Switch owners keep asking us how to run ordinary copper cable into slots meant for fibre. We need a hot-pluggable module that turns one SFP+ slot into an RJ45 port, 10 Gb/s over twisted pair. A technician pulls the cable, then swaps the module bare-handed with the switch running and the neighbouring modules untouched: one finger and 10 N at most to open the release, then a straight pull of up to 30 N. Plan on 100,000 a year. It's a mid-priced product, so cost matters but it can't feel flimsy.

The slot is fixed by SFF-8432. Inside the cage (14.0 x 8.95 mm) we get 13.3 to 13.8 wide, 8.4 to 8.7 high and 47.5 from stop to rear, open underneath for the last 10.4. The shell must earth to the cage all round. The cage's spring tab catches a post 2.65 wide, 2.6 long and 0.65 high, its face 2.5 behind the stop, which must hold 90 N. A 45 degree ramp lifts the tab off: tip at 0.85 or less latched, 2.95 ±0.25 released, up to 10 N to push it. The card edge is 9.2 x 1.0, 2.25 above the underside and 3.2 inside the rear. The cable side is IEC 60603-7: 11.9 x 6.8 clear, eight contacts at 1.02 pitch with about 1 N each, screened plugs earthed, 1,500 V rms isolation.

In front of the cage, stay within 14.0 wide, 15 tall and 25 deep with the release shut. Keep it under 30 g and 3 W from the host's 3.3 V, with the case at 0 to 70 °C in about 1.5 m/s of host air. We have our own board line, toolroom and assembly hall, and the usual suppliers for machining, sheet metal, stamping, plastics, castings, powder metal, springs, extrusions and plating.

---

Positions are in mm: x runs back from the stop shoulder, y across, z up from the slim body's underside.

**What the slot and the plug demand**

The hard loads are 90 N on the latch post, 30 N through the release when the module is pulled, and 10 N to drive the ramp under the cage's tab. The hard spaces are 8.7 mm of height in the cage and 14.0 mm of width outside it. About 2.5 W has to leave through the shell.

**1. The jack stays outside the cage, the magnetics go inside**

A 6.8 mm plug opening with its tab slot and contacts cannot fit in 8.7 mm of height, so the jack sits in a taller nose. A jack with built-in magnetics is the usual alternative. The four-channel part is 13 mm long, and the nose and release already reach 20.9 mm forward, so that makes 33.9 mm against 25 allowed. Turned crosswise, 13 mm does not pass the 12.1 mm jack. The magnetics therefore lie on the board behind the stop, and the nose is 16.6 mm long.

**2. A swinging bail drives a hidden slider**

A pull tab long enough to grip, say 20 mm, would reach past the depth limit. A side lever has no room: 14.0 less the 12.1 mm jack leaves 0.95 mm a side, of which the wall needs at least 0.6. A bail in front of the nose uses the height that the jack already needs. It is open at the top for the plug's tab.

- The bail turns 85 degrees on a 2 mm pin. Its cam has a throw of 1.7 mm, so it pushes the slider 2 x 1.7 x sin 42.5° = 2.3 mm.
- The ramp's tip goes from 0.7 to 3.0, inside both limits.
- With 10 N from the tab and about 1.8 N from the return spring, the finger needs 11.8 x 1.7 / 9.5 = 2.1 N before friction.
- A detent keeps the bail shut. Each arm springs 0.12 mm aside over a 12 degree barb, with an estimated 9 N. Two arms with some friction give 18 x tan 19° = 6 N at the grips.

The price is that a plug in the jack blocks the bail. The brief has the cable out first, so I accept this.

**3. Two zinc castings make the shell**

Folded sheet could make the box, but not the post, slider channel, jack and lugs in one piece. Machining all that 100,000 times costs too much. Zinc casts walls of 0.6 to 0.9 mm and carries heat.

- The post's smallest full section is about 3.1 mm², so 90 N gives 29 MPa in shear, far below zinc's strength.
- Four cover screws would put the front pair among the cable-side copper. Instead, two toes hook under the body's lintel and two M1.6 screws pull the cover down at x = 34.7.
- The cover's spigots pass through the board and land on the body's bosses. Screw force thus runs metal to metal, and the board is only located.

**4. Heat leaves upward**

The PHY takes 2.1 W. A pedestal on the cover comes within 0.75 mm of it, and a 1 mm silicone pad fills the gap at 25 percent squeeze. At 3 W/m K over 7 x 7 mm the pad drops 2.1 x 0.00075 / (3 x 0.000049) = 11 K. The pad also presses the board onto its ledges.

**5. Contacts that fit a short nose**

A straight bronze arm 0.5 thick and 6.7 long, pushed down 0.7, would see 3 x 110,000 x 0.5 x 0.7 / (2 x 6.7²) = 1,290 MPa, far past yield. Each contact therefore rises from the board, arches over and comes down before it runs forward. Odd and even places root in two rows 1.2 mm apart. The moulded insert holds them, forms the jack's floor and stops the plug.

**6. Isolation under the board**

The board's underside is only 0.92 mm above the deck, and I want 1.5 mm or solid insulation. Lowering the deck to clear the solder tails by 1.5 would leave about 0.3 mm of zinc over the slider channel, too thin to cast. A 0.1 mm PET film on the deck is the solid insulation, not yet proven.

**7. Earthing the shell and the plug**

Between the shell and the cage there is 0.1 to 0.35 mm a side over the standard's widths. A sprung steel collar follows that. Its side fingers stand 14.55 mm apart free, so the 14.0 cage presses each side in by 0.28. Inside the jack, a second spring with two bows touches the plug's screen.

**How each piece is made**

- Body: zinc die casting with a front slide for the jack and one slide a side; pin holes drilled, nickel plated. Half a degree of draft on the deep cores, and nothing stands in the jack core's way.
- Cover: zinc die casting with a slide over the toes; plated, then drilled and tapped.
- Release slider: zinc die casting, parted up along the ramp; plated.
- Bail: metal injection moulded 420 stainless, hardened to 44 HRC so that the arms spring, painted.
- Pin: 304 stainless, cold headed, groove turned.
- Collar and shield spring: 301 strip, blanked and formed; bend radii of four thicknesses.
- Contacts: phosphor bronze, blanked, formed, gold plated.
- Insert: PA6 V0, open-and-shut injection mould.
- Return spring: 304 wire, coiled. Film and pad: die-cut sheet.
- Board: eight-layer FR4, 1.0 thick, hard gold card edge.
- Bought: PHY, magnetics, DIN 6799 clip size 1.5, two M1.6 x 4 screws.

**Order of assembly**

1. Reflow the board with PHY and magnetics. Press the contacts into the insert, set it on the board and solder the tails.
2. Stick the film on the deck and push the shield spring into the jack.
3. Push slider and return spring into their channel from the front.
4. Slide the board in through the jack, card edge first, until the insert stops.
5. Fit bail, pin and clip.
6. Stick the pad on the cover, hook the toes at a 3 degree tilt, swing it down and drive the screws from below.
7. Open the collar on a mandrel and let it close on its seat.

**Check against the brief**

- 10 Gb/s link, hot plugging: to be tested; the supply parts and staggered card-edge pads aren't in the model yet and must be drawn first.
- Bare-handed swap, neighbours untouched: met as drawn; the arms' tips reach almost the full 14.0 wide as they pass the detent, before paint. How hot the grips get isn't shown; to be measured.
- Opening force, 10 N: 6 N estimated, and tolerances could bring it near 10; to be tested, with lower barbs if it goes over.
- Pull, 30 N: strength met by calculation. Each side takes 15 N: 5 MPa in the pin, 17 in the bail's hub, 12 in the lug's closed ring and, at worst, 15 x 3.1 / (2.3 x 0.775² / 6) = 202 in the bail's arm, against about 1,200 at 44 HRC. The module's drag in the cage isn't known yet and must be measured.
- Cage section: width met at 13.65. Height is 8.7 over the collar, on the limit with no margin for plating, so the collar's seats must go deeper and first parts must be measured.
- Length 47.5, open rear underside, ramp positions, card edge (9.2 x 1.0, 2.25 up, 3.2 in) and post size: met.
- Post, 90 N: met, 29 MPa in shear and, with the load at half the post's height, 39 in bending, against about 200 for zinc.
- Earthing to the cage: 4 to 5 N a side estimated; to be tested.
- Jack opening: 11.94 x 6.82 as drawn where the plug seats. Plating and tolerances can use up the 0.02 in height, so the jack's roof must rise and first parts must be measured.
- Contact force: 1.4 to 1.8 N estimated on a usual blade, but only about 1.0 N on the lowest blade once the PA6 is damp. No margin; to be tested, and the elbows raised if it falls short. The contacts have no preload, since a tip long enough to hook under a lip would reach the slider.
- Screened plug earthed: met; the bows stand 11.3 apart, so an 11.68 plug presses each by 0.19, about 3 N a side.
- 1,500 V isolation: to be tested.
- Front envelope: met; 13.65 wide, 20.9 deep and 13.6 tall, 14.0 tall as the bail swings.
- Mass: met, 27 g of 30. Power: 2.5 W of 3 budgeted; the supply's losses must still be worked out.
- Case temperature: to be tested in the host's air.
- Cost: not costed; quotes are needed.

Nothing is sealed against dust or water.

design.py (build123d, millimetres) builds the pieces and their assembly, and ends with product, the parts list, where each made piece names the folder of its shop programs. Its other words: bodies: what moves as one, the first standing still; joins: how the copies of a body hold; joints: a tree, each at 0 in the pose drawn; holds_by: the pair that keeps a setting, or hand, or load; flexible: thin and springy; stops: copies that meet at the end of a range; followers: pushed along until they touch; springs: their two ends; order: each copy with the way it comes from, and how far; show: about six seconds of the product at work; stands: false if it is held, hung or bolted down; mounted: what a wall, door or bench holds; part_of: the larger machine; in_place: wound, tied or threaded where it sits; yearly: how many are made in a year; spec: the ratings, loads, sizes and flows of such a product; turn: leaves its place by turning; tools: tool points with their payload.

FILE: design.py
"""10GBASE-T SFP+ copper transceiver.

The module's frame: x runs from the nose's stop shoulder to the rear, y across, and z up
from the underside of the slim body."""
from math import cos, radians, sin, tan

from build123d import *


# Slim body to SFF-8432: 13.55 +-0.25 wide, 8.55 high, open underneath for the last 10.4
LENGTH, HEIGHT, WIDTH, REAR_WIDTH = 47.5, 8.55, 13.65, 13.4
BLEND = (11.6, 14.2)  # the sides ease from one width to the other
SEAM, COVER_FRONT, BRIDGE_X, BRIDGE_TOP = 7.45, 0.7, 45.4, 8.4
TOP_CHAMFER, LOW_CHAMFER, EDGE_R = 1, (4, 1), 0.12
WINDOW_X, WINDOW_Z, WINDOW_R = (3.55, 10.15), (2.95, 6.1), 0.4
POST_X, POST_L, POST_W, POST_H = 2.5, 2.6, 2.65, 0.65  # SFF-8432 latch post
POST_RAMP = (0.2, 1.8)  # its top and foot, from the post's face
OPEN_X, INSIDE, THROAT, FLOOR, LEDGE_Y, BRIDGE_LOW = 37.1, 11.9, 11.6, 0.8, 5.2, 6.9
LINTEL_X, LINTEL_LOW, DECK_END = (-0.85, 2), 6.8, 15.2
WALL, DRAFT, SHUT_OFF, PLAY, GAP = 0.8, 0.55, 4, 0.05, 0.1
SLOPE = tan(radians(DRAFT))
RIB_T, RIB_LOW = 0.65, 5  # the cover's ribs lap the seam from inside
TOE_Y, TOE_W, TOE_L, TOE_PLAY = 4.25, 1.1, 0.5, 0.15  # its toes hook under the lintel, plated and tilted

# Nose with an RJ45 jack to IEC 60603-7: plated, it is still 11.9 x 6.8 and 6.3 where the plug seats
FRONT, NOSE_LOW, NOSE_TOP = -16.6, -2.6, 11
JACK_W, JACK_Z, LATCH_W, LATCH_TOP, KEY_W = 12.1, (2.1, 9), 6.55, 10.4, 4.06
CATCH_X, NOTCH_END, PLUG_STOP, LATCH_END = FRONT + 2.3, FRONT + 5.9, FRONT + 8.4, FRONT + 11
POCKET_W, POCKET_LOW, POCKET_END = 8.8, -0.3, -5.2  # the insert's seat
STOP_Y, STOP_W, STOP_Z = 4.5, 2, (JACK_Z[1], 10.05)

# Shield spring; each bow presses an 11.68 plug's side with 3 N
SHIELD_T, SHIELD_R, SHIELD_Z, GROOVE = 0.1, 0.4, (4.6, 8.6), 0.15
BOW_X, BOW_Y = (FRONT + 0.4, FRONT + 3, FRONT + 6.5), 5.65  # tip, crest and heel; the crest's face

# Hinge; the bail's x and z count from the pivot
PIVOT_X, PIVOT_Z, HUB_R, RECESS_R = -18.9, -0.65, 1.95, 2.15
BAIL_BACK, ARM_FRONT, GRIP_LOW = 1.9, (-1.5, -0.4), 9.5
PIN_HOLE, PIN_D, LUG_ROOT = 2.1, 2, 0.35
LUG_R, LUG_Y = 1.8, (2.85, 5.25)
ARM_Y, HUB_Y, CLIP_Y, GRIP_Y, GRIP_FRONT = JACK_W / 2, LUG_Y[1] + GAP, 5.85, 3.3, -1.5
BAR_Z, LIP_ANGLE = (HUB_R, 2.7), 38  # the crossbar, and its radial stop face ahead of the upright
SWING, CAM_THROW, CAM_R, CAM_W, HOOK_R = 85, 1.7, 0.5, 4.4, (1.15, HUB_R)
CAM_X, CAM_Z = -CAM_THROW * sin(radians(SWING / 2)), -CAM_THROW * cos(radians(SWING / 2))
TRAVEL = -2 * CAM_X
STROKE = TRAVEL + 0.25  # the bail meets its stop before the slider meets its own
CLIP_D, CLIP_T, GROOVE_D, GROOVE_W, PIN_TIP = 4, 0.4, 1.5, 0.48, 0.42  # DIN 6799 size 1.5; the tip ends inside the flank
HEAD_D, HEAD_H, PIN_GRIP = 3, 0.8, 2 * CLIP_Y + GAP
PIN_L = PIN_GRIP + GROOVE_W + PIN_TIP
SILL = PIVOT_Z + LUG_R  # the jack's core draws out over the lugs
DECK = SILL + (LINTEL_X[1] - FRONT) * SLOPE  # the floor under the cable side

# Detent: a nub inside each arm rests behind the barb of a prong on the nose; x counts from the pivot
PRONG_X, PRONG_Y, PRONG_BARB = -0.3, (4.5, 5.5), (0.5, 5.75)  # tip, neck and crest
DETENT, DETENT_SLOPE = 0.12, tan(radians(12))  # each arm springs aside by DETENT with 9 N; 6 N at the grips opens it
NUB_X = PRONG_BARB[0] + (DETENT + 0.025) / DETENT_SLOPE  # with room for paint and plating

# Release slider with the 45 degree ramp of SFF-8432
RAMP_TIP, SLIDER_W, SLIDER_LOW = 0.7, 4.9, -1.65
TAIL_X, TAIL_Z, HEEL_X = PIVOT_X + CAM_X + CAM_R, (-2.55, -1.75), -16.4
CHANNEL_W, CHANNEL_LOW, RIB_Z, RIB_H = 5.5, -1.9, -0.85, 2.1
SPRING_Z, SPRING_D, SPRING_WIRE, SPRING_L, PILOT_L = -1.02, 1.4, 0.2, 9, 1.2
SPRING_X = POCKET_END - SPRING_L

# EMI collar; in a 14 x 8.95 cage its fingers press with 4 to 5 N a side
COLLAR_T, BAND_H = 0.15, 8.7  # flush at the sides, and no higher than SFF-8432 lets the shell be
COLLAR_R = 0.6  # round bends
SEAT_Y, SEAT_Z = WIDTH / 2 - COLLAR_T, BAND_H / 2 - COLLAR_T  # the shell under the band, from its middle
BAND_X, KNEE_X, CREST_X, TIP_X = (5.5, 10), 2.5, 1.7, 0.85
FINGER_W, FINGER_PITCH, HUMP = 2, 2.85, 0.75
SLIM_W = 1.75  # the outer side fingers keep off the band's bends
SIDE_HUMP, HOOK_Y, HOOK_H = 0.53, 0.55, 1.1  # 14.55 over the side fingers to SFF-8432
ROOT_X, FLAT_W, LOW_FINGER = 6.5, 12, (4.2, 3)  # the fingers above and below are longer
EDGE_L, EDGE_DROP, EDGE_GAP = 0.7, 0.2, 2.6  # the band's rear edge turns down to pass the cage's mouth
RELIEF, SIDE_RELIEF, BEARING = 0.42, 0.23, 0.9  # the fingers bear on the seat at their roots, and swing into pockets
TOP_FINGERS = [(n * FINGER_PITCH, SLIM_W) for n in (-1.5, -0.5, 0.5, 1.5)]  # place and width
LOW_FINGERS = [(side * LOW_FINGER[0], LOW_FINGER[1]) for side in (-1, 1)]
SIDE_FINGERS = [(0, FINGER_W)] + [(side * (FINGER_PITCH - (FINGER_W - SLIM_W) / 2), SLIM_W) for side in (-1, 1)]
TOP, UNDERSIDE, *FLANKS = [Pos(0, 0, HEIGHT / 2) * Rot(X=angle) * Pos(0, 0, seat)  # z points out of the seat
                           for angle, seat in ((0, SEAT_Z), (180, SEAT_Z), (90, SEAT_Y), (-90, SEAT_Y))]

# Board; card edge to INF-8074: 9.2 x 1.0, 2.25 over the underside, 3.2 inside the rear
BOARD_X, BOARD_W, BOARD_Z, BOARD_T, CARD_W = (-4.2, LENGTH - 3.2), 11.4, 2.25, 1, 9.2
BOARD_TOP = BOARD_Z + BOARD_T
SCREWS = [(34.7, 3.7), (34.7, -3.7)]
SCREW_D, SCREW_L, SCREW_HEAD_H, SCREW_HOLE, SCREW_SEAT, BOSS_D = 1.6, 4, 1.3, 1.8, 1.4, 3.2
SPIGOT_HOLE, SPIGOT_LOW = 2.8, BOARD_Z  # the cover's spigots reach through the board and land on the body's bosses
TAP_DRILL, TAP_DEPTH, DRILL_DEPTH, SOLDER_HOLE = 1.25, 3.7, 4.3, 0.85
PEGS, PEG_R = [(x, side * BOARD_W / 2) for x in (-1.5, 12.5) for side in (1, -1)], 0.6
PHY_X, PHY_SIZE, PHY_H = 21.2, 8, 1.6
MAG_X, MAG_SIZE, MAG_SPAN, MAG_PITCH, MAG_LEADS = 8.3, (13, 6.6, 3), 8.6, 1, 12
PAD_SIZE, PAD_T, PAD_SQUEEZE, LINER_T, LINER_R = 7, 1, 0.25, 0.1, 0.5
PEDESTAL_Z = BOARD_TOP + PHY_H + PAD_T - PAD_SQUEEZE

# Jack insert and contacts; odd and even contacts stand in two rows, each with its own solder pin and elbow
PLATE_TOP, WING_LOW, INSERT_TOP, FRAME_END = 0.55, 1.35, 6.2, 16.3
COMB_L, COMB_TOP, SLOT_W, SLOT_X, SLOT_LOW = 1.2, 4.3, 0.56, (-12.6, -10.6), 0.15
SHELF_X, SHELF_Z, BACK_T, BACK_W, BACK_TOP = (-3.85, LINTEL_X[0] - SHIELD_T), (3.4, 4.4), 0.7, 10.9, 8.3
SOLDER_X, SOLDER_LOW, ELBOW_X, ELBOW_Z, FREE_Z = (-3.2, -2), BOARD_Z - 0.4, -9.9, (3.05, 3.25), 1.7
CONTACT_W, CONTACT_T, CONTACT_R, ARCH_W, ARCH_TOP = 0.45, 0.5, 1, 0.75, 7.1
ARCH_SPAN, TAPER_X = 2 * CONTACT_R + CONTACT_T, (-3.75, -3.25)  # the arm widens, counted from its pin
EAR_W, EAR_H, BARB, BARB_Z = 1.05, 0.4, 0.04, (3.7, 4.1)
ARM_SLOPE, LEAD_IN = 11, 35  # a mated RJ45 contact slopes 13 to 24 degrees
CONTACT_Y = [(n - 3.5) * 1.02 for n in range(8)]  # RJ45 pitch
PINS = [(SOLDER_X[n % 2], y) for n, y in enumerate(CONTACT_Y)]

LOW = (Align.CENTER, Align.CENTER, Align.MIN)
HIGH = (Align.CENTER, Align.CENTER, Align.MAX)


def block(x, width, z, y=0, mode=Mode.ADD):
    """A box between two x and two z, centred on y."""
    with Locations((sum(x) / 2, y, sum(z) / 2)):
        Box(x[1] - x[0], width, z[1] - z[0], mode=mode)


def trough(x, widths, z):
    """A prism along x that has one width at its foot and another at its top."""
    with BuildPart() as prism:
        with BuildSketch(Plane.YZ.offset(x[0])):
            foot, top = widths[0] / 2, widths[1] / 2
            Polygon((-foot, z[0]), (foot, z[0]), (top, z[1]), (-top, z[1]), align=None)
        extrude(amount=x[1] - x[0])
    return prism.part


def core(width, z, end):
    """The room that a drafted core leaves between the nose's face and x = end."""
    with BuildPart() as room:
        with BuildSketch(Plane.YZ.offset(FRONT)), Locations((0, sum(z) / 2)):
            Rectangle(width, z[1] - z[0])
        extrude(amount=end - FRONT, taper=DRAFT)
    return room.part


def strip(plane, points, radius, thickness, width):
    """Bent strip about a middle line, centred on the plane."""
    with BuildPart() as bent:
        with BuildSketch(plane):
            with BuildLine():
                FilletPolyline(*points, radius=radius + thickness / 2)
            trace(line_width=thickness)
        extrude(amount=width / 2, both=True)
    return bent.part


def mirrored(half):
    """A line or outline from its half, about the first axis."""
    return [*half, *[(u, -v) for u, v in reversed(half)]]


def jack_cores():
    """What the front slide leaves open in the nose."""
    shrink = (LINTEL_X[0] - FRONT) * SLOPE + PLAY
    return [core(JACK_W, (SILL, JACK_Z[1]), LINTEL_X[0]), core(JACK_W - GAP, (SILL, LINTEL_LOW), LINTEL_X[1]),
            core(POCKET_W, (POCKET_LOW, BOARD_TOP), POCKET_END), core(LATCH_W, (SEAM, LATCH_TOP), LATCH_END),
            core(JACK_W + 2 * GROOVE, (SHIELD_Z[0] - shrink, SHIELD_Z[1] + shrink), LINTEL_X[0])]


def flank_edges(part):
    """The outlines of a piece's two outer sides."""
    return [e for e in part.edges() if min(abs(v.Y) for v in e.vertices()) > REAR_WIDTH / 2 - PLAY
            and abs(e.center().Y) > 1 and not (e.length > 5 and min(abs(e.center().X - x) for x in (FRONT, *BLEND)) < 0.01)]


def make_body(drilled=True):
    ramp = SEAM - WINDOW_Z[1]
    with BuildPart() as body:
        with BuildSketch(Plane.XZ) as side:
            Polygon((FRONT, NOSE_LOW), (0, NOSE_LOW), (0, 0), (LENGTH - LOW_CHAMFER[0], 0), (LENGTH, LOW_CHAMFER[1]),
                    (LENGTH, BRIDGE_TOP - TOP_CHAMFER), (LENGTH - TOP_CHAMFER, BRIDGE_TOP), (BRIDGE_X, BRIDGE_TOP),
                    (BRIDGE_X, SEAM), (WINDOW_X[1] + ramp, SEAM), (WINDOW_X[1], WINDOW_Z[1]), (WINDOW_X[1], WINDOW_Z[0]),
                    (WINDOW_X[0], WINDOW_Z[0]), (WINDOW_X[0], WINDOW_Z[1]), (WINDOW_X[0] - ramp, SEAM), (0, SEAM),
                    (0, NOSE_TOP), (FRONT, NOSE_TOP), align=None)
            fillet(side.vertices().filter_by_position(Axis.Y, WINDOW_Z[0] - PLAY, WINDOW_Z[0] + PLAY), WINDOW_R)
            fillet([v for v in side.vertices() if abs(v.X) < PLAY and -PLAY < v.Y < HEIGHT], WINDOW_R / 2)
        extrude(amount=WIDTH / 2, both=True)
        with BuildSketch(Plane.XY.offset(NOSE_LOW)):  # slimmer rear
            with BuildLine():
                ease = Spline((BLEND[0], WIDTH / 2), (BLEND[1], REAR_WIDTH / 2), tangents=[(1, 0), (1, 0)])
                Polyline(ease @ 1, (LENGTH, REAR_WIDTH / 2), (LENGTH, WIDTH), (BLEND[0], WIDTH), ease @ 0)
            make_face()
            mirror(about=Plane.XZ)
        extrude(amount=NOSE_TOP - NOSE_LOW, dir=(0, 0, 1), mode=Mode.SUBTRACT)
        fillet(flank_edges(body), EDGE_R)

        # Channel with deck, floor, board ledges, rear wall and screw bosses
        parting = Plane((BRIDGE_X, 0, BRIDGE_LOW), z_dir=(1, 0, -tan(radians(SHUT_OFF))))
        throat = trough((LINTEL_X[1], WINDOW_X[0]), (THROAT - GAP, THROAT + PLAY), (0, SEAM))
        channel = trough((WINDOW_X[0], BRIDGE_X), (INSIDE, INSIDE + 2 * SEAM * SLOPE), (0, SEAM))
        mouth = trough((OPEN_X, LENGTH), (INSIDE + 2 * BRIDGE_LOW * SLOPE, INSIDE), (0, BRIDGE_LOW))
        add([throat, channel.split(parting, Keep.BOTTOM), mouth.split(parting, Keep.TOP)], mode=Mode.SUBTRACT)
        block((LINTEL_X[1], OPEN_X), INSIDE + WALL, (0, BOARD_Z))
        with BuildSketch(Plane.XZ):
            Polygon((LINTEL_X[1], DECK), (DECK_END, DECK), (DECK_END + 1, FLOOR), (OPEN_X - WALL, FLOOR),
                    (OPEN_X - WALL, BOARD_Z), (LINTEL_X[1], BOARD_Z), align=None)
        extrude(amount=LEDGE_Y, both=True, mode=Mode.SUBTRACT)
        with Locations(*SCREWS):
            Cylinder(BOSS_D / 2 + WALL, BOARD_Z, align=LOW)
        block((LINTEL_X[1], OPEN_X), 2 * LEDGE_Y, (BOARD_Z - 0.2, BOARD_Z), mode=Mode.SUBTRACT)
        with Locations(*SCREWS):
            Cylinder(BOSS_D / 2, BOARD_Z, align=LOW)
            Cylinder(SCREW_HOLE / 2, BOARD_Z, align=LOW, mode=Mode.SUBTRACT)
            Cylinder(BOSS_D / 2 + 0.1, SCREW_SEAT, align=LOW, mode=Mode.SUBTRACT)

        # Jack, the board's way in, the insert's seat, the latch notch and the shield spring's grooves
        add(jack_cores(), mode=Mode.SUBTRACT)
        block((FRONT, CATCH_X), KEY_W, (JACK_Z[1], NOSE_TOP), mode=Mode.SUBTRACT)
        block((CATCH_X, NOTCH_END), LATCH_W - 2 * (NOTCH_END - FRONT) * SLOPE, (JACK_Z[1], NOSE_TOP), mode=Mode.SUBTRACT)

        # Slider channel with its end stop and the rib that seats the spring
        add(core(CHANNEL_W, (CHANNEL_LOW, -FRONT * SLOPE), 0), mode=Mode.SUBTRACT)
        block((0, WINDOW_R), CHANNEL_W + 2 * FRONT * SLOPE, (CHANNEL_LOW, 0), mode=Mode.SUBTRACT)
        block((FRONT, HEEL_X + STROKE), CHANNEL_W - GAP, (NOSE_LOW, SLIDER_LOW), mode=Mode.SUBTRACT)
        with BuildSketch(Plane.YZ), Locations((0, RIB_Z)):
            Rectangle(SPRING_D + PLAY, RIB_H)
        extrude(amount=POCKET_END, taper=DRAFT)

        # Hinge lugs; the open bail's crossbar lands on their feet
        foot = (-HUB_R, HUB_R / tan(radians(SWING + LIP_ANGLE)))
        low, root, neck = NOSE_LOW - PIVOT_Z, FRONT - PIVOT_X, LUG_ROOT - PIVOT_Z
        with BuildSketch(*[Plane.XZ.offset(side * sum(LUG_Y) / 2) for side in (1, -1)]), Locations((PIVOT_X, PIVOT_Z)):
            Polygon((-HUB_R, low), (root, low), (root, neck), (BAIL_BACK, neck), (BAIL_BACK - LUG_R + neck, LUG_R), (0, LUG_R),
                    (0, 0), foot, align=None)
            Circle(LUG_R)
            if drilled:
                Circle(PIN_HOLE / 2, mode=Mode.SUBTRACT)
        extrude(amount=(LUG_Y[1] - LUG_Y[0]) / 2, both=True)
        block((PIVOT_X - HUB_R, FRONT), POCKET_W, (POCKET_LOW, BOARD_Z), mode=Mode.SUBTRACT)  # the insert's way in
        fillet([e for e in body.edges().filter_by(Axis.Y) if abs(e.center().Z - LUG_ROOT) < 0.01 and PIVOT_X + LUG_R < e.center().X < FRONT + PLAY], 0.25)
        for y in (STOP_Y, -STOP_Y):  # stops for the shut bail
            block((PIVOT_X + BAIL_BACK, FRONT), STOP_W, STOP_Z, y)
        neck_x = PRONG_BARB[0] + (PRONG_BARB[1] - PRONG_Y[1]) / DETENT_SLOPE
        with BuildSketch(Plane((PIVOT_X, 0, STOP_Z[0]))):  # prongs of the detent
            Polygon((PRONG_X, PRONG_Y[0]), (BAIL_BACK, PRONG_Y[0]), (BAIL_BACK, PRONG_Y[1]), (neck_x, PRONG_Y[1]), PRONG_BARB,
                    (PRONG_X, PRONG_Y[1] - GAP), align=None)
            mirror(about=Plane.XZ)
        extrude(amount=STOP_Z[1] - STOP_Z[0], dir=(0, 0, 1))

        # Latch post: a triangle with a lead-in ramp and a low toe
        with BuildPart():
            with BuildSketch():
                Polygon((POST_X, -POST_W / 2), (POST_X + POST_L, 0), (POST_X, POST_W / 2), align=None)
            extrude(amount=-POST_H)
            with BuildSketch(Plane.XZ), Locations((POST_X, 0)):
                Polygon((POST_RAMP[0], -POST_H), (POST_L, -POST_H), (POST_L, -GAP), (POST_RAMP[1], -GAP), align=None)
            extrude(amount=POST_W, both=True, mode=Mode.SUBTRACT)

        # Under the collar: its seat, finger pockets, and the slot that its hooks snap into
        add(collar_room(), mode=Mode.SUBTRACT)
    return body.part


def collar_room():
    """What the collar's band, hooks and fingers take out of body and cover."""
    with BuildPart() as room:
        with BuildSketch(Plane.YZ.offset(BAND_X[0] - GAP)):
            with Locations((0, HEIGHT / 2)):
                Rectangle(WIDTH + 1, HEIGHT + 1)
                RectangleRounded(2 * SEAT_Y, 2 * SEAT_Z, COLLAR_R, mode=Mode.SUBTRACT)
            Rectangle(2 * HOOK_Y, 2 * BOARD_Z)
            Rectangle(*[(HOOK_Y + 0.45) * 2 ** 0.5] * 2, rotation=45)
        extrude(amount=BAND_X[1] - BAND_X[0] + 2 * GAP)
        with Locations(TOP, UNDERSIDE):
            block((BAND_X[1], BAND_X[1] + EDGE_L + 2 * GAP), FLAT_W + GAP, (-EDGE_DROP - PLAY, 1))
        sides = [*SIDE_FINGERS, (SEAT_Z, FINGER_W), (-SEAT_Z, FINGER_W)]  # the outer pockets run out over the edges
        for face, fingers, root, depth in ((TOP, TOP_FINGERS, ROOT_X, RELIEF), (UNDERSIDE, LOW_FINGERS, ROOT_X, RELIEF),
                                           *[(flank, sides, BAND_X[0], SIDE_RELIEF) for flank in FLANKS]):
            for y, width in fingers:
                with BuildSketch(Plane(face * Pos(0, y, 0) * Plane.XZ.location)):
                    Polygon((COVER_FRONT - GAP, 1), (COVER_FRONT - GAP, -depth), (KNEE_X, -depth), (root - BEARING, 0),
                            (root, 0), (root, 1), align=None)
                extrude(amount=width / 2 + GAP, both=True)
    return room.part

def make_cover(drilled=True):
    """Its toes hook under the lintel and the screws clamp its spigots to the body; the thermal pad holds the board on its ledges."""
    ramp, rear, bulkhead = SEAM - WINDOW_Z[1], BRIDGE_X - GAP, OPEN_X - WALL + GAP
    skirt = (WINDOW_X[0] + GAP, WINDOW_X[1] - GAP)
    with BuildPart() as cover:
        with BuildSketch(Plane.XZ):
            Polygon((COVER_FRONT, SEAM), (skirt[0] - ramp, SEAM), (skirt[0], WINDOW_Z[1]), (skirt[1], WINDOW_Z[1]),
                    (skirt[1] + ramp, SEAM), (rear, SEAM), (rear, HEIGHT), (COVER_FRONT, HEIGHT), align=None)
        extrude(amount=WIDTH / 2, both=True)
        fillet(flank_edges(cover), EDGE_R)
        add(trough((COVER_FRONT, rear), (THROAT + GAP, THROAT), (WINDOW_Z[1], SEAM)), mode=Mode.SUBTRACT)
        add(collar_room(), mode=Mode.SUBTRACT)

        # Ribs inside the walls, shallow over the insert's frame, and the toes
        with BuildPart():
            run, z = (skirt[1], bulkhead + 0.5), (RIB_LOW, SEAM)
            add(trough(run, (INSIDE - PLAY, INSIDE + PLAY), z))
            add(trough(run, (INSIDE - 2 * RIB_T + PLAY, INSIDE - 2 * RIB_T - PLAY), z), mode=Mode.SUBTRACT)
            block((run[0], FRAME_END + WALL), WIDTH, (RIB_LOW, INSERT_TOP + 2 * GAP), mode=Mode.SUBTRACT)
        toe = LINTEL_LOW - (LINTEL_X[1] - FRONT) * SLOPE - TOE_PLAY
        with BuildSketch(Plane.XZ.offset(TOE_Y), Plane.XZ.offset(-TOE_Y)), Locations((LINTEL_X[1], toe)):
            Polygon((-TOE_L, -WALL + GAP), (WALL, -WALL + GAP), (WALL + GAP, SEAM - toe), (PLAY, SEAM - toe), (PLAY, 0), (-TOE_L, 0), align=None)
        extrude(amount=TOE_W / 2, both=True)

        # Pedestal over the PHY, rear bulkhead, and screw bosses whose spigots set the board
        with BuildSketch(Plane.XY.offset(PEDESTAL_Z)), Locations((PHY_X, 0)):
            RectangleRounded(PAD_SIZE + 0.4, PAD_SIZE + 0.4, 0.8)
        extrude(amount=SEAM - PEDESTAL_Z, taper=-5)
        with BuildSketch(Plane.XY.offset(BOARD_TOP + 0.25)), Locations((bulkhead, 0)):
            RectangleRounded(1, BOARD_W, 0.3)
        extrude(amount=SEAM - BOARD_TOP - 0.25, taper=-2)
        with Locations(*[(x, y, BOARD_TOP + GAP) for x, y in SCREWS]):
            Cone(BOSS_D / 2, BOSS_D / 2 + 0.15, SEAM - BOARD_TOP - GAP, align=LOW)
        with Locations(*[(x, y, SPIGOT_LOW) for x, y in SCREWS]):
            Cone(SPIGOT_HOLE / 2 - 0.15, SPIGOT_HOLE / 2 - PLAY, BOARD_T + GAP, align=LOW)
            if drilled:
                Cylinder(TAP_DRILL / 2, DRILL_DEPTH, align=LOW, mode=Mode.SUBTRACT)
                Cylinder(SCREW_D / 2, TAP_DEPTH, align=LOW, mode=Mode.SUBTRACT)
    return cover.part


def make_bail():
    """Open at the top, where the plug's tab passes."""
    top, roof = NOSE_TOP - PIVOT_Z, JACK_Z[1] - PIVOT_Z
    with BuildPart() as bail:
        with BuildSketch(Plane.XZ) as side:
            Polygon((0, 0), (BAIL_BACK, 0), (BAIL_BACK, top), (-HUB_R, top), (-HUB_R, GRIP_LOW), (ARM_FRONT[1], GRIP_LOW),
                    (ARM_FRONT[0], 1.2), align=None)
            fillet(side.vertices().filter_by_position(Axis.Y, GRIP_LOW - PLAY, top + PLAY), EDGE_R)
            Circle(HUB_R)
        extrude(amount=WIDTH / 2, both=True)
        # Room for the plug, its tab, its taller rear and the lugs leaves two arms and a crossbar
        block((-HUB_R, HUB_R), 2 * ARM_Y, (BAR_Z[1], roof), mode=Mode.SUBTRACT)
        block((-HUB_R, HUB_R), 2 * GRIP_Y, (roof, top), mode=Mode.SUBTRACT)
        block((-HUB_R, GRIP_FRONT), 2 * ARM_Y, (roof, top), mode=Mode.SUBTRACT)
        with BuildSketch(Plane.XZ):
            Polygon((-HUB_R, -HUB_R), (HUB_R, -HUB_R), (HUB_R, BAR_Z[0]), (0, BAR_Z[0]), (0, 0),
                    (-HUB_R, HUB_R / tan(radians(LIP_ANGLE))), align=None)
            Circle(BAR_Z[0])
        extrude(amount=HUB_Y, both=True, mode=Mode.SUBTRACT)
        inner, nub = PRONG_Y[0] - 3 * GAP, PRONG_BARB[1] - DETENT
        with BuildSketch(Plane.XY.offset(roof)):  # a way for the prong under each grip, past the nub
            Polygon((GRIP_FRONT, inner), (BAIL_BACK, inner), (BAIL_BACK, nub + (BAIL_BACK - NUB_X) * DETENT_SLOPE), (NUB_X, nub),
                    (NUB_X - (ARM_Y - nub) / DETENT_SLOPE, ARM_Y), (GRIP_FRONT, ARM_Y), align=None)
            mirror(about=Plane.XZ)
        extrude(amount=STOP_Z[1] - STOP_Z[0] + 0.15, dir=(0, 0, 1), mode=Mode.SUBTRACT)
        with BuildSketch(Plane.XZ):  # cam hooked round the pin
            Circle(HOOK_R[1])
            Circle(HOOK_R[0], mode=Mode.SUBTRACT)
            Polygon((0, 0), (0, top), (-top, top), (3 * CAM_X, 3 * CAM_Z), align=None, mode=Mode.INTERSECT)
            with Locations((CAM_X, CAM_Z)):
                Circle(CAM_R)
        extrude(amount=CAM_W / 2, both=True)
        with BuildSketch(Plane.XZ.offset(CLIP_Y), Plane.ZX.offset(CLIP_Y)):  # seats of clip and pin head
            Circle(RECESS_R)
        extrude(amount=1, mode=Mode.SUBTRACT)
        Cylinder(PIN_HOLE / 2, WIDTH, rotation=(90, 0, 0), mode=Mode.SUBTRACT)
    return bail.part


def make_slider():
    low, top, shoulder = CHANNEL_LOW + GAP, POCKET_LOW - GAP, PIVOT_X + 1.2
    land = -2 * GAP
    with BuildPart() as slider:
        with BuildSketch(Plane.XZ):
            Polygon((TAIL_X, TAIL_Z[0]), (HEEL_X, TAIL_Z[0]), (HEEL_X, low), (RAMP_TIP + SLIDER_LOW - land, SLIDER_LOW),
                    (RAMP_TIP, land), (RAMP_TIP, -GAP), (POCKET_END + 0.5, -GAP), (POCKET_END + 0.2, top),
                    (shoulder, top), (shoulder, TAIL_Z[1]), (TAIL_X, TAIL_Z[1]), align=None)
        extrude(amount=SLIDER_W / 2, both=True)
        # Slot for spring and rib, and the fork that straddles the post
        block((SPRING_X, RAMP_TIP), SPRING_D + 3 * GAP, (low, 0), mode=Mode.SUBTRACT)
        block((POST_X - STROKE - GAP, RAMP_TIP), POST_W + 4 * GAP, (low, 0), mode=Mode.SUBTRACT)
        with Locations(Pos(SPRING_X, 0, SPRING_Z) * Rot(Y=90)):  # pilot that keeps the spring
            Cone(SPRING_D / 2 - SPRING_WIRE, SPRING_D / 2 - SPRING_WIRE - GAP, PILOT_L, align=LOW)
    return slider.part


def band_line():
    """Middle line of the collar's band in y and z, from hook to hook."""
    y, hook, rise = SEAT_Y + COLLAR_T / 2, HOOK_Y - COLLAR_T / 2, SEAT_Z + COLLAR_T / 2
    half = [(HOOK_H, hook), (HEIGHT / 2 - rise, hook), (HEIGHT / 2 - rise, y), (HEIGHT / 2 + rise, y)]
    return [(y, z) for z, y in mirrored(half)]


def finger_line(root, hump):
    """Middle line of a finger in x and the height over the seat."""
    return [(x, z + COLLAR_T / 2) for x, z in ((root, 0), (KNEE_X, 0), (CREST_X, hump), (TIP_X, 0.4 * hump))]


def edge_line():
    """Middle line of the band's turned-down rear edge."""
    return [(BAND_X[1] + x, z + COLLAR_T / 2) for x, z in ((0, 0), (0.15, 0), (EDGE_L, -EDGE_DROP))]


def make_collar():
    """The fingers stand free, as they do outside the cage."""
    low_edges = [(side * (FLAT_W + EDGE_GAP) / 4, (FLAT_W - EDGE_GAP) / 2) for side in (1, -1)]
    tabs = [(TOP, TOP_FINGERS, finger_line(ROOT_X, HUMP)), (UNDERSIDE, LOW_FINGERS, finger_line(ROOT_X, HUMP)),
            *[(flank, SIDE_FINGERS, finger_line(BAND_X[0], SIDE_HUMP)) for flank in FLANKS],
            (TOP, [(0, FLAT_W)], edge_line()), (UNDERSIDE, low_edges, edge_line())]
    with BuildPart() as collar:
        add(strip(Plane.YZ.offset(sum(BAND_X) / 2), band_line(), COLLAR_R, COLLAR_T, BAND_X[1] - BAND_X[0]))
        with Locations(TOP, UNDERSIDE):
            block((BAND_X[0], ROOT_X), FLAT_W, (-HOOK_H - 1, 1), mode=Mode.SUBTRACT)
        add([face * Pos(0, y, 0) * strip(Plane.XZ, line, COLLAR_R, COLLAR_T, width) for face, row, line in tabs for y, width in row])
    return collar.part


def shield_line():
    """Middle line of the shield spring in x and y, from tip to tip."""
    def in_groove(x):
        return x, JACK_W / 2 + GROOVE - (x - FRONT) * SLOPE - SHIELD_T / 2

    return mirrored([in_groove(BOW_X[0]), (BOW_X[1], BOW_Y + SHIELD_T / 2), in_groove(BOW_X[2]), in_groove(LINTEL_X[0] - SHIELD_T / 2)])


def make_shield():
    """Two bows in the jack's walls earth a screened plug; their yoke lies between the lintel and the insert."""
    with BuildPart() as shield:
        add(strip(Plane.XY.offset(sum(SHIELD_Z) / 2), shield_line(), SHIELD_R, SHIELD_T, SHIELD_Z[1] - SHIELD_Z[0]))
        block((SOLDER_X[1], 0), WIDTH, (SHIELD_Z[0], LINTEL_LOW), mode=Mode.SUBTRACT)
    return shield.part


def make_insert():
    """The jack's floor with a slot for each contact, the plug stop, and a frame round the magnetics that closes the side windows."""
    row, comb_end = CONTACT_Y[-1] - CONTACT_Y[0], PLUG_STOP + COMB_L
    widths = (row + EAR_W + GAP, row + EAR_W + GAP + 2 * (INSERT_TOP - PLATE_TOP) * SLOPE)
    with BuildPart() as insert:
        with BuildSketch(Plane.XY.offset(WING_LOW)), Locations(((PLUG_STOP + FRAME_END) / 2, 0)):
            Rectangle(FRAME_END - PLUG_STOP, BOARD_W)
        extrude(amount=INSERT_TOP - WING_LOW, taper=DRAFT)
        block((POCKET_END, FRAME_END), BOARD_W, (WING_LOW, BOARD_TOP), mode=Mode.SUBTRACT)
        with Locations(*[(x, y, BOARD_TOP) for x, y in PEGS]):
            Cylinder(PEG_R, BOARD_T - 0.1, align=HIGH)
        for side in (1, -1):  # the pegs are half round
            block((POCKET_END, FRAME_END), 2, (WING_LOW, BOARD_TOP), side * (BOARD_W / 2 + 1 - PLAY), Mode.SUBTRACT)
        with BuildSketch(Plane.XY.offset(BOARD_TOP)), Locations(((SHELF_X[1] + FRAME_END - WALL) / 2, 0)):
            RectangleRounded(FRAME_END - WALL - SHELF_X[1], BOARD_W - 2 * WALL, 0.4)
        extrude(amount=INSERT_TOP - BOARD_TOP, mode=Mode.SUBTRACT)

        # Tray in its drafted seat, with wings that the plug slides on
        add(core(POCKET_W - GAP, (POCKET_LOW, JACK_Z[0]), POCKET_END))
        block((FRONT, PLUG_STOP + GAP), BOARD_W - GAP, (WING_LOW, JACK_Z[0]))
        for x, low in (((PLUG_STOP, comb_end), COMB_TOP), ((comb_end, SHELF_X[1] + GAP), JACK_Z[0])):
            add(trough(x, widths, (low, INSERT_TOP)), mode=Mode.SUBTRACT)
        for x in ((FRONT + WALL, SLOT_X[0] - WALL), (comb_end, POCKET_END - WALL)):
            block(x, row, (PLATE_TOP, JACK_Z[0]), mode=Mode.SUBTRACT)
        with BuildSketch(*[Plane.XZ.offset(y) for y in CONTACT_Y]):
            Polygon((SLOT_X[0], SLOT_LOW), (SLOT_X[1], SLOT_LOW), (SLOT_X[1] + JACK_Z[0] - SLOT_LOW, JACK_Z[0]), (comb_end, JACK_Z[0]),
                    (comb_end, COMB_TOP), (SLOT_X[0], COMB_TOP), align=None)
        extrude(amount=SLOT_W / 2, both=True, mode=Mode.SUBTRACT)

        # Shelf that grips the contacts, clear of the solder; the back wall parts them from the lintel
        block(SHELF_X, widths[1] + GAP, SHELF_Z)
        with BuildSketch(Plane.XY.offset(SHELF_Z[0])), Locations((SHELF_X[1] - BACK_T / 2, 0)):
            Rectangle(BACK_T, BACK_W)
        extrude(amount=BACK_TOP - SHELF_Z[0], taper=DRAFT)
        with Locations(*[(x, y, SHELF_Z[0]) for x, y in PINS]):
            Box(CONTACT_T, ARCH_W, SHELF_Z[1] - SHELF_Z[0], align=LOW, mode=Mode.SUBTRACT)
    return insert.part


def contact_line(row):
    """Middle line of a contact in x and z: solder pin, arch, arm, and the lead-in that ends under the jack's floor."""
    pin, riser, elbow = SOLDER_X[row], SOLDER_X[row] - ARCH_SPAN, ELBOW_Z[row]
    return [(pin, SOLDER_LOW), (pin, ARCH_TOP), (riser, ARCH_TOP), (riser, elbow + (riser - ELBOW_X) * tan(radians(ARM_SLOPE))),
            (ELBOW_X, elbow), (ELBOW_X - (elbow - FREE_Z) / tan(radians(LEAD_IN)), FREE_Z)]


def leg_side():
    """One edge of a contact's leg in z and y: pointed pin, barb, and the ear that is pressed home on the shelf."""
    pin, leg, ear, top = CONTACT_W / 2, ARCH_W / 2, EAR_W / 2, SHELF_Z[1]
    return [(SOLDER_LOW, pin - 0.08), (SOLDER_LOW + 0.3, pin), (BOARD_TOP, pin), (SHELF_Z[0] + GAP, leg), (BARB_Z[0], leg),
            (BARB_Z[1], leg + BARB), (BARB_Z[1], leg), (top, leg), (top, ear), (top + EAR_H, ear), (top + EAR_H, leg)]


def make_contact(row):
    """It stands free, 0.6 to 0.8 into the plug's blade; the lowest blade gets 1 N at least, the usual one 1.4 to 1.8 N."""
    pin, line = SOLDER_X[row], contact_line(row)
    with BuildPart() as contact:
        add(strip(Plane.XZ, [(pin, SHELF_Z[1]), *line[1:]], CONTACT_R, CONTACT_T, ARCH_W))
        with BuildSketch():
            Polygon((FRONT, CONTACT_W / 2), (pin + TAPER_X[0], CONTACT_W / 2), (pin + TAPER_X[1], ARCH_W / 2), (FRONT, ARCH_W / 2), align=None)
            mirror(about=Plane.XZ)
        extrude(amount=ARCH_TOP, dir=(0, 0, 1), mode=Mode.SUBTRACT)
        with BuildSketch(Plane.YZ.offset(pin)):
            Polygon(*[(y, z) for z, y in mirrored(leg_side())], align=None)
        extrude(amount=CONTACT_T / 2, both=True)
    return contact.part


def liner_outline():
    wide, slim = BOARD_W / 2, LEDGE_Y - PLAY
    return mirrored([(DECK_END, slim), (LINTEL_X[1] - 2 * GAP, slim), (LINTEL_X[1] - 1.5, wide), (POCKET_END, wide)])


def make_liner():
    """Film on the deck, which leaves the cable side no way to the shell under 1.5 mm."""
    with BuildPart() as liner:
        with BuildSketch() as outline:
            Polygon(*liner_outline(), align=None)
            fillet(outline.vertices(), LINER_R)
        extrude(amount=LINER_T)
    return liner.part


def board_outline():
    with BuildSketch() as outline:
        Polygon((BOARD_X[0], 0), (BOARD_X[1], 0), (BOARD_X[1], CARD_W / 2), (OPEN_X, CARD_W / 2), (OPEN_X, BOARD_W / 2),
                (BOARD_X[0], BOARD_W / 2), align=None)
        mirror(about=Plane.XZ)
        fillet(outline.vertices().filter_by(lambda v: abs(v.Y) > 1), 0.5)
        with Locations(*PEGS):
            Circle(PEG_R + PLAY, mode=Mode.SUBTRACT)
    return outline.face()


def make_board():
    with BuildPart() as board:
        extrude(board_outline(), BOARD_T, dir=(0, 0, 1))
        with Locations(*SCREWS):
            Hole(SPIGOT_HOLE / 2)
        with Locations(*PINS):
            Hole(SOLDER_HOLE / 2)
    return board.part


def make_pin():
    """Along z, the head's underside on z = 0."""
    r, groove = PIN_D / 2, (PIN_TIP - PIN_L, -PIN_GRIP)
    with BuildPart() as pin:
        with BuildSketch(Plane.XZ) as section:
            Polygon((0, -PIN_L), (r - 0.1, -PIN_L), (r, 0.15 - PIN_L), (r, groove[0]), (GROOVE_D / 2, groove[0]),
                    (GROOVE_D / 2, groove[1]), (r, groove[1]), (r, 0), (HEAD_D / 2, 0), (HEAD_D / 2, HEAD_H), (0, HEAD_H), align=None)
            fillet(section.vertices().group_by(Axis.X)[-1].sort_by(Axis.Y)[-1], 0.25)
        revolve(axis=Axis.Z)
    return pin.part


def make_clip():
    relief, jaw, lead_in = (0.5, 0.8), (-1.05, 0.64), (-CLIP_D / 2, 1.3)
    with BuildPart() as clip:
        with BuildSketch():
            Circle(CLIP_D / 2)
            Circle(GROOVE_D / 2, mode=Mode.SUBTRACT)
            with Locations(relief, (relief[0], -relief[1])):
                Circle(0.48, mode=Mode.SUBTRACT)
            Polygon(*mirrored([(0, jaw[1]), jaw, lead_in]), align=None, mode=Mode.SUBTRACT)
        extrude(amount=CLIP_T)
    return clip.part


def make_spring():
    with BuildPart() as spring:
        Cylinder(SPRING_D / 2, SPRING_L, align=LOW)
        Cylinder(SPRING_D / 2 - SPRING_WIRE, SPRING_L, align=LOW, mode=Mode.SUBTRACT)
    return spring.part


def make_pad():
    with BuildPart() as pad:
        with BuildSketch():
            RectangleRounded(PAD_SIZE, PAD_SIZE, 0.8)
        extrude(amount=PAD_T)
    return pad.part


def make_phy():
    with BuildPart() as phy:
        Box(PHY_SIZE, PHY_SIZE, PHY_H / 2, align=LOW)
        with BuildSketch():
            RectangleRounded(PAD_SIZE + 0.2, PAD_SIZE + 0.2, 0.5)
        extrude(amount=PHY_H)
    return phy.part


def make_magnetics():
    with BuildPart() as magnetics:
        Box(*MAG_SIZE, align=LOW)
        with GridLocations(MAG_PITCH, 0, MAG_LEADS, 1):
            Box(0.4, MAG_SPAN, 0.2, align=LOW)
            Box(0.4, MAG_SIZE[1] + 0.4, 1, align=LOW)
    return magnetics.part


def make_screw():
    with BuildPart() as screw:
        Cylinder(BOSS_D / 2, SCREW_HEAD_H, align=LOW)
        fillet(screw.edges().sort_by(Axis.Z)[-1], 0.6)
        with Locations((0, 0, SCREW_HEAD_H)), PolarLocations(0, 2, angular_range=180):
            Box(1.7, 0.35, 0.8, align=HIGH, mode=Mode.SUBTRACT)
        Cylinder(SCREW_D / 2, SCREW_L, align=HIGH)
        chamfer(screw.edges().sort_by(Axis.Z)[0], 0.19)
    return screw.part


POSE = Pos(HEIGHT / 2, 0, HUB_R - PIVOT_X) * Rot(Y=-90)
REAR, AHEAD, ABOVE, BELOW = [0, 0, 1], [0, 0, -1], [-1, 0, 0], [1, 0, 0]


def at(x, y, z):
    """A point of the module's frame, as the product stands."""
    return list((POSE * Pos(x, y, z)).position)


def way(x, z):
    """A move in the module's frame, as the product stands."""
    return [-z, 0, x]

if __name__ == "__main__":
    contact, long_contact, screw = make_contact(0), make_contact(1), make_screw()
    assembly = Compound(children=[
        POSE * make_body(),  # Body
        POSE * make_cover(),  # Cover
        POSE * make_collar(),  # EMI collar
        POSE * Pos(PIVOT_X, 0, PIVOT_Z) * make_bail(),  # Bail
        POSE * Pos(PIVOT_X, PIN_GRIP / 2, PIVOT_Z) * Rot(X=-90) * make_pin(),  # Pivot pin
        POSE * Pos(PIVOT_X, -(PIN_GRIP + PLAY) / 2, PIVOT_Z) * Rot(X=90) * make_clip(),  # E-clip
        POSE * make_slider(),  # Release slider
        POSE * Pos(SPRING_X, 0, SPRING_Z) * Rot(Y=90) * make_spring(),  # Return spring
        POSE * Pos(0, 0, BOARD_Z) * make_board(),  # Circuit board
        POSE * Pos(PHY_X, 0, BOARD_TOP) * make_phy(),  # PHY chip
        POSE * Pos(MAG_X, 0, BOARD_TOP) * make_magnetics(),  # Magnetics
        POSE * Pos(PHY_X, 0, PEDESTAL_Z - PAD_T) * make_pad(),  # Thermal pad
        POSE * make_insert(),  # Jack insert
        *[POSE * Pos(0, y, 0) * contact for y in CONTACT_Y[::2]],  # Jack contact
        *[POSE * Pos(0, y, 0) * long_contact for y in CONTACT_Y[1::2]],  # Long jack contact
        POSE * make_shield(),  # Shield spring
        POSE * Pos(0, 0, DECK) * make_liner(),  # Insulating film
        *[POSE * Pos(x, y, SCREW_SEAT) * Rot(X=180) * screw for x, y in SCREWS],  # Cover screw, thread lock
    ])

ROWS = [[f"{name}-{n + 1}" for n in range(len(CONTACT_Y) // 2)] for name in ("Jack contact", "Long jack contact")]
CONTACTS = ROWS[0] + ROWS[1]
PIVOT = at(PIVOT_X, 0, PIVOT_Z)
product = {
    "name": "10GBASE-T SFP+ copper transceiver",
    "yearly": 100000,
    "pieces": {
        "Body": {"folder": "body", "material": "zinc", "finish": "nickel"},
        "Cover": {"folder": "cover", "material": "zinc", "finish": "nickel", "threads": [
            {"male": False, "d": SCREW_D, "pitch": 0.35, "from": [x, y, SPIGOT_LOW], "to": [x, y, SPIGOT_LOW + TAP_DEPTH]} for x, y in SCREWS]},
        "EMI collar": {"folder": "collar", "material": "stainless spring steel 301", "finish": "stainless steel", "flexible": True},
        "Bail": {"folder": "bail", "material": "stainless steel 420", "finish": "#c9a00a paint"},
        "Pivot pin": {"folder": "pin", "material": "stainless steel 304", "finish": "stainless steel"},
        "Release slider": {"folder": "slider", "material": "zinc", "finish": "nickel"},
        "Return spring": {"folder": "spring", "material": "stainless steel 304", "finish": "stainless steel"},
        "Circuit board": {"folder": "board", "material": "FR4", "finish": "green"},
        "Thermal pad": {"folder": "pad", "material": "silicone", "finish": "grey rubber"},  # a soft, ceramic-filled grade
        "Jack insert": {"folder": "insert", "material": "PA6 V0", "finish": "black plastic"},
        "Jack contact": {"folder": "contact", "material": "phosphor bronze", "finish": "gold", "flexible": True},
        "Long jack contact": {"folder": "long_contact", "material": "phosphor bronze", "finish": "gold", "flexible": True},
        "Shield spring": {"folder": "shield", "material": "stainless spring steel 301", "finish": "stainless steel", "flexible": True},
        "Insulating film": {"folder": "liner", "material": "PET", "finish": "white plastic", "flexible": True},
        "E-clip": {"bought": "DIN6799 1.5", "finish": "blackened steel"},
        "Cover screw, thread lock": {"bought": f"ISO7045 M{SCREW_D}x{SCREW_L}"},
        "PHY chip": {"bought": "10GBASE-T PHY chip 2.1 W, BGA-81 8 x 8 with heat spreader", "finish": "nickel", "grams": 0.3},
        "Magnetics": {"bought": "10GBASE-T magnetics, four channels, 1500 V, SMD-24 13 x 6.6 x 3", "finish": "black plastic", "grams": 0.7},
    },
    "bodies": {"shell": ["Body-1"], "bail": ["Bail-1"], "slider": ["Release slider-1"]},
    "joins": [["EMI collar-1", "Body-1", "snap"],
              ["Thermal pad-1", "Cover-1", "glue"], ["Insulating film-1", "Body-1", "glue"],  # both are self-adhesive
              ["PHY chip-1", "Circuit board-1", "solder"], ["Magnetics-1", "Circuit board-1", "solder"],
              *[[c, "Jack insert-1", "press"] for c in CONTACTS], *[[c, "Circuit board-1", "solder"] for c in CONTACTS]],
    "joints": [
        {"name": "bail", "type": "hinge", "on": "shell", "moves": "bail", "at": PIVOT, "axis": [0, -1, 0], "range": [0, SWING],
         "holds_by": ["Bail-1", "Body-1"]},
        {"name": "release", "type": "slide", "on": "shell", "moves": "slider", "at": at(SPRING_X, 0, SPRING_Z), "axis": REAR, "range": [0, STROKE]}],
    "stops": [{"joint": "bail", "at": end, "between": ["Bail-1", "Body-1"]} for end in (0, SWING)]
             + [{"joint": "release", "at": STROKE, "between": ["Release slider-1", "Body-1"]}],
    "followers": [{"joint": "release", "between": ["Release slider-1", "Bail-1"], "toward": -1}],
    "springs": [{"copy": "Return spring-1", "from": ["slider", at(SPRING_X, 0, SPRING_Z)], "to": ["shell", at(SPRING_X + SPRING_L, 0, SPRING_Z)]}],
    "order": [
        {"group": "jack", "steps": [{"put": ["Jack insert-1"]}, *[{"put": row, "from": ABOVE, "travel": 10} for row in ROWS]]},
        {"group": "electronics", "steps": [{"put": ["Circuit board-1"]}, {"put": ["PHY chip-1", "Magnetics-1"], "from": ABOVE, "travel": 6},
                                           {"put": ["@jack"], "from": ABOVE, "travel": 10}]},
        {"group": "release", "steps": [{"put": ["Release slider-1"]}, {"put": ["Return spring-1"], "from": REAR, "travel": 16}]},
        {"group": "lid", "steps": [{"put": ["Cover-1"]}, {"put": ["Thermal pad-1"], "from": BELOW, "travel": 6}]},
        {"put": ["Body-1"]},
        {"put": ["Insulating film-1"], "path": [way(0, 0.3), way(-35, 0)]},
        {"put": ["Shield spring-1"], "from": AHEAD, "travel": 22},
        {"put": ["@release"], "from": AHEAD, "travel": 25},
        {"put": ["@electronics"], "path": [way(0, 0.25), way(-70, 0)]},
        {"put": ["Bail-1"], "from": AHEAD, "travel": 8},
        {"put": ["Pivot pin-1"], "from": [0, 1, 0], "travel": 16},
        {"put": ["E-clip-1"], "turn": {"at": PIVOT, "axis": [0, 1, 0], "angle": 90}, "from": BELOW, "travel": 6},
        {"put": ["@lid"], "turn": {"at": at(COVER_FRONT, 0, SEAM), "axis": [0, -1, 0], "angle": 3}, "path": [way(TOE_L + PLAY, 0), way(0, 12)]},
        {"put": [f"Cover screw, thread lock-{n + 1}" for n in range(len(SCREWS))], "from": BELOW, "travel": 12},
        {"put": ["EMI collar-1"], "in_place": "opened"}],  # a mandrel holds the split band open until it is over its seat
    "show": [{"move": {"bail": SWING}, "seconds": 2}, {"move": {"bail": 0}, "seconds": 1},
             {"move": {"bail": SWING}, "seconds": 2}, {"move": {"bail": 0}, "seconds": 1}],
    "stands": False, "mounted": ["Body-1"], "part_of": "network switch",  # it only latches into the switch's cage
    "spec": {"mates": [["Body-1", "SFP module"], ["Body-1", "RJ45 jack"]],
             "swap": {"pull": AHEAD, "grip": "Bail-1", "release": "bail", "tools": False},
             "volts": 3.3, "watts": 2.5, "grams": 27, "celsius": [0, 70],
             "work": [{"drive": "bail", "by": "finger", "out": "release", "travel": 2.2, "newtons": 10}],  # against the cage's spring tab
             "loads": [{"on": "Body-1", "newtons": 90, "way": REAR, "at": at(POST_X, 0, -POST_H / 2)},
                       {"joint": "bail", "newtons": 30}]},  # on its stops; between them the tab gives way at 2 N
}
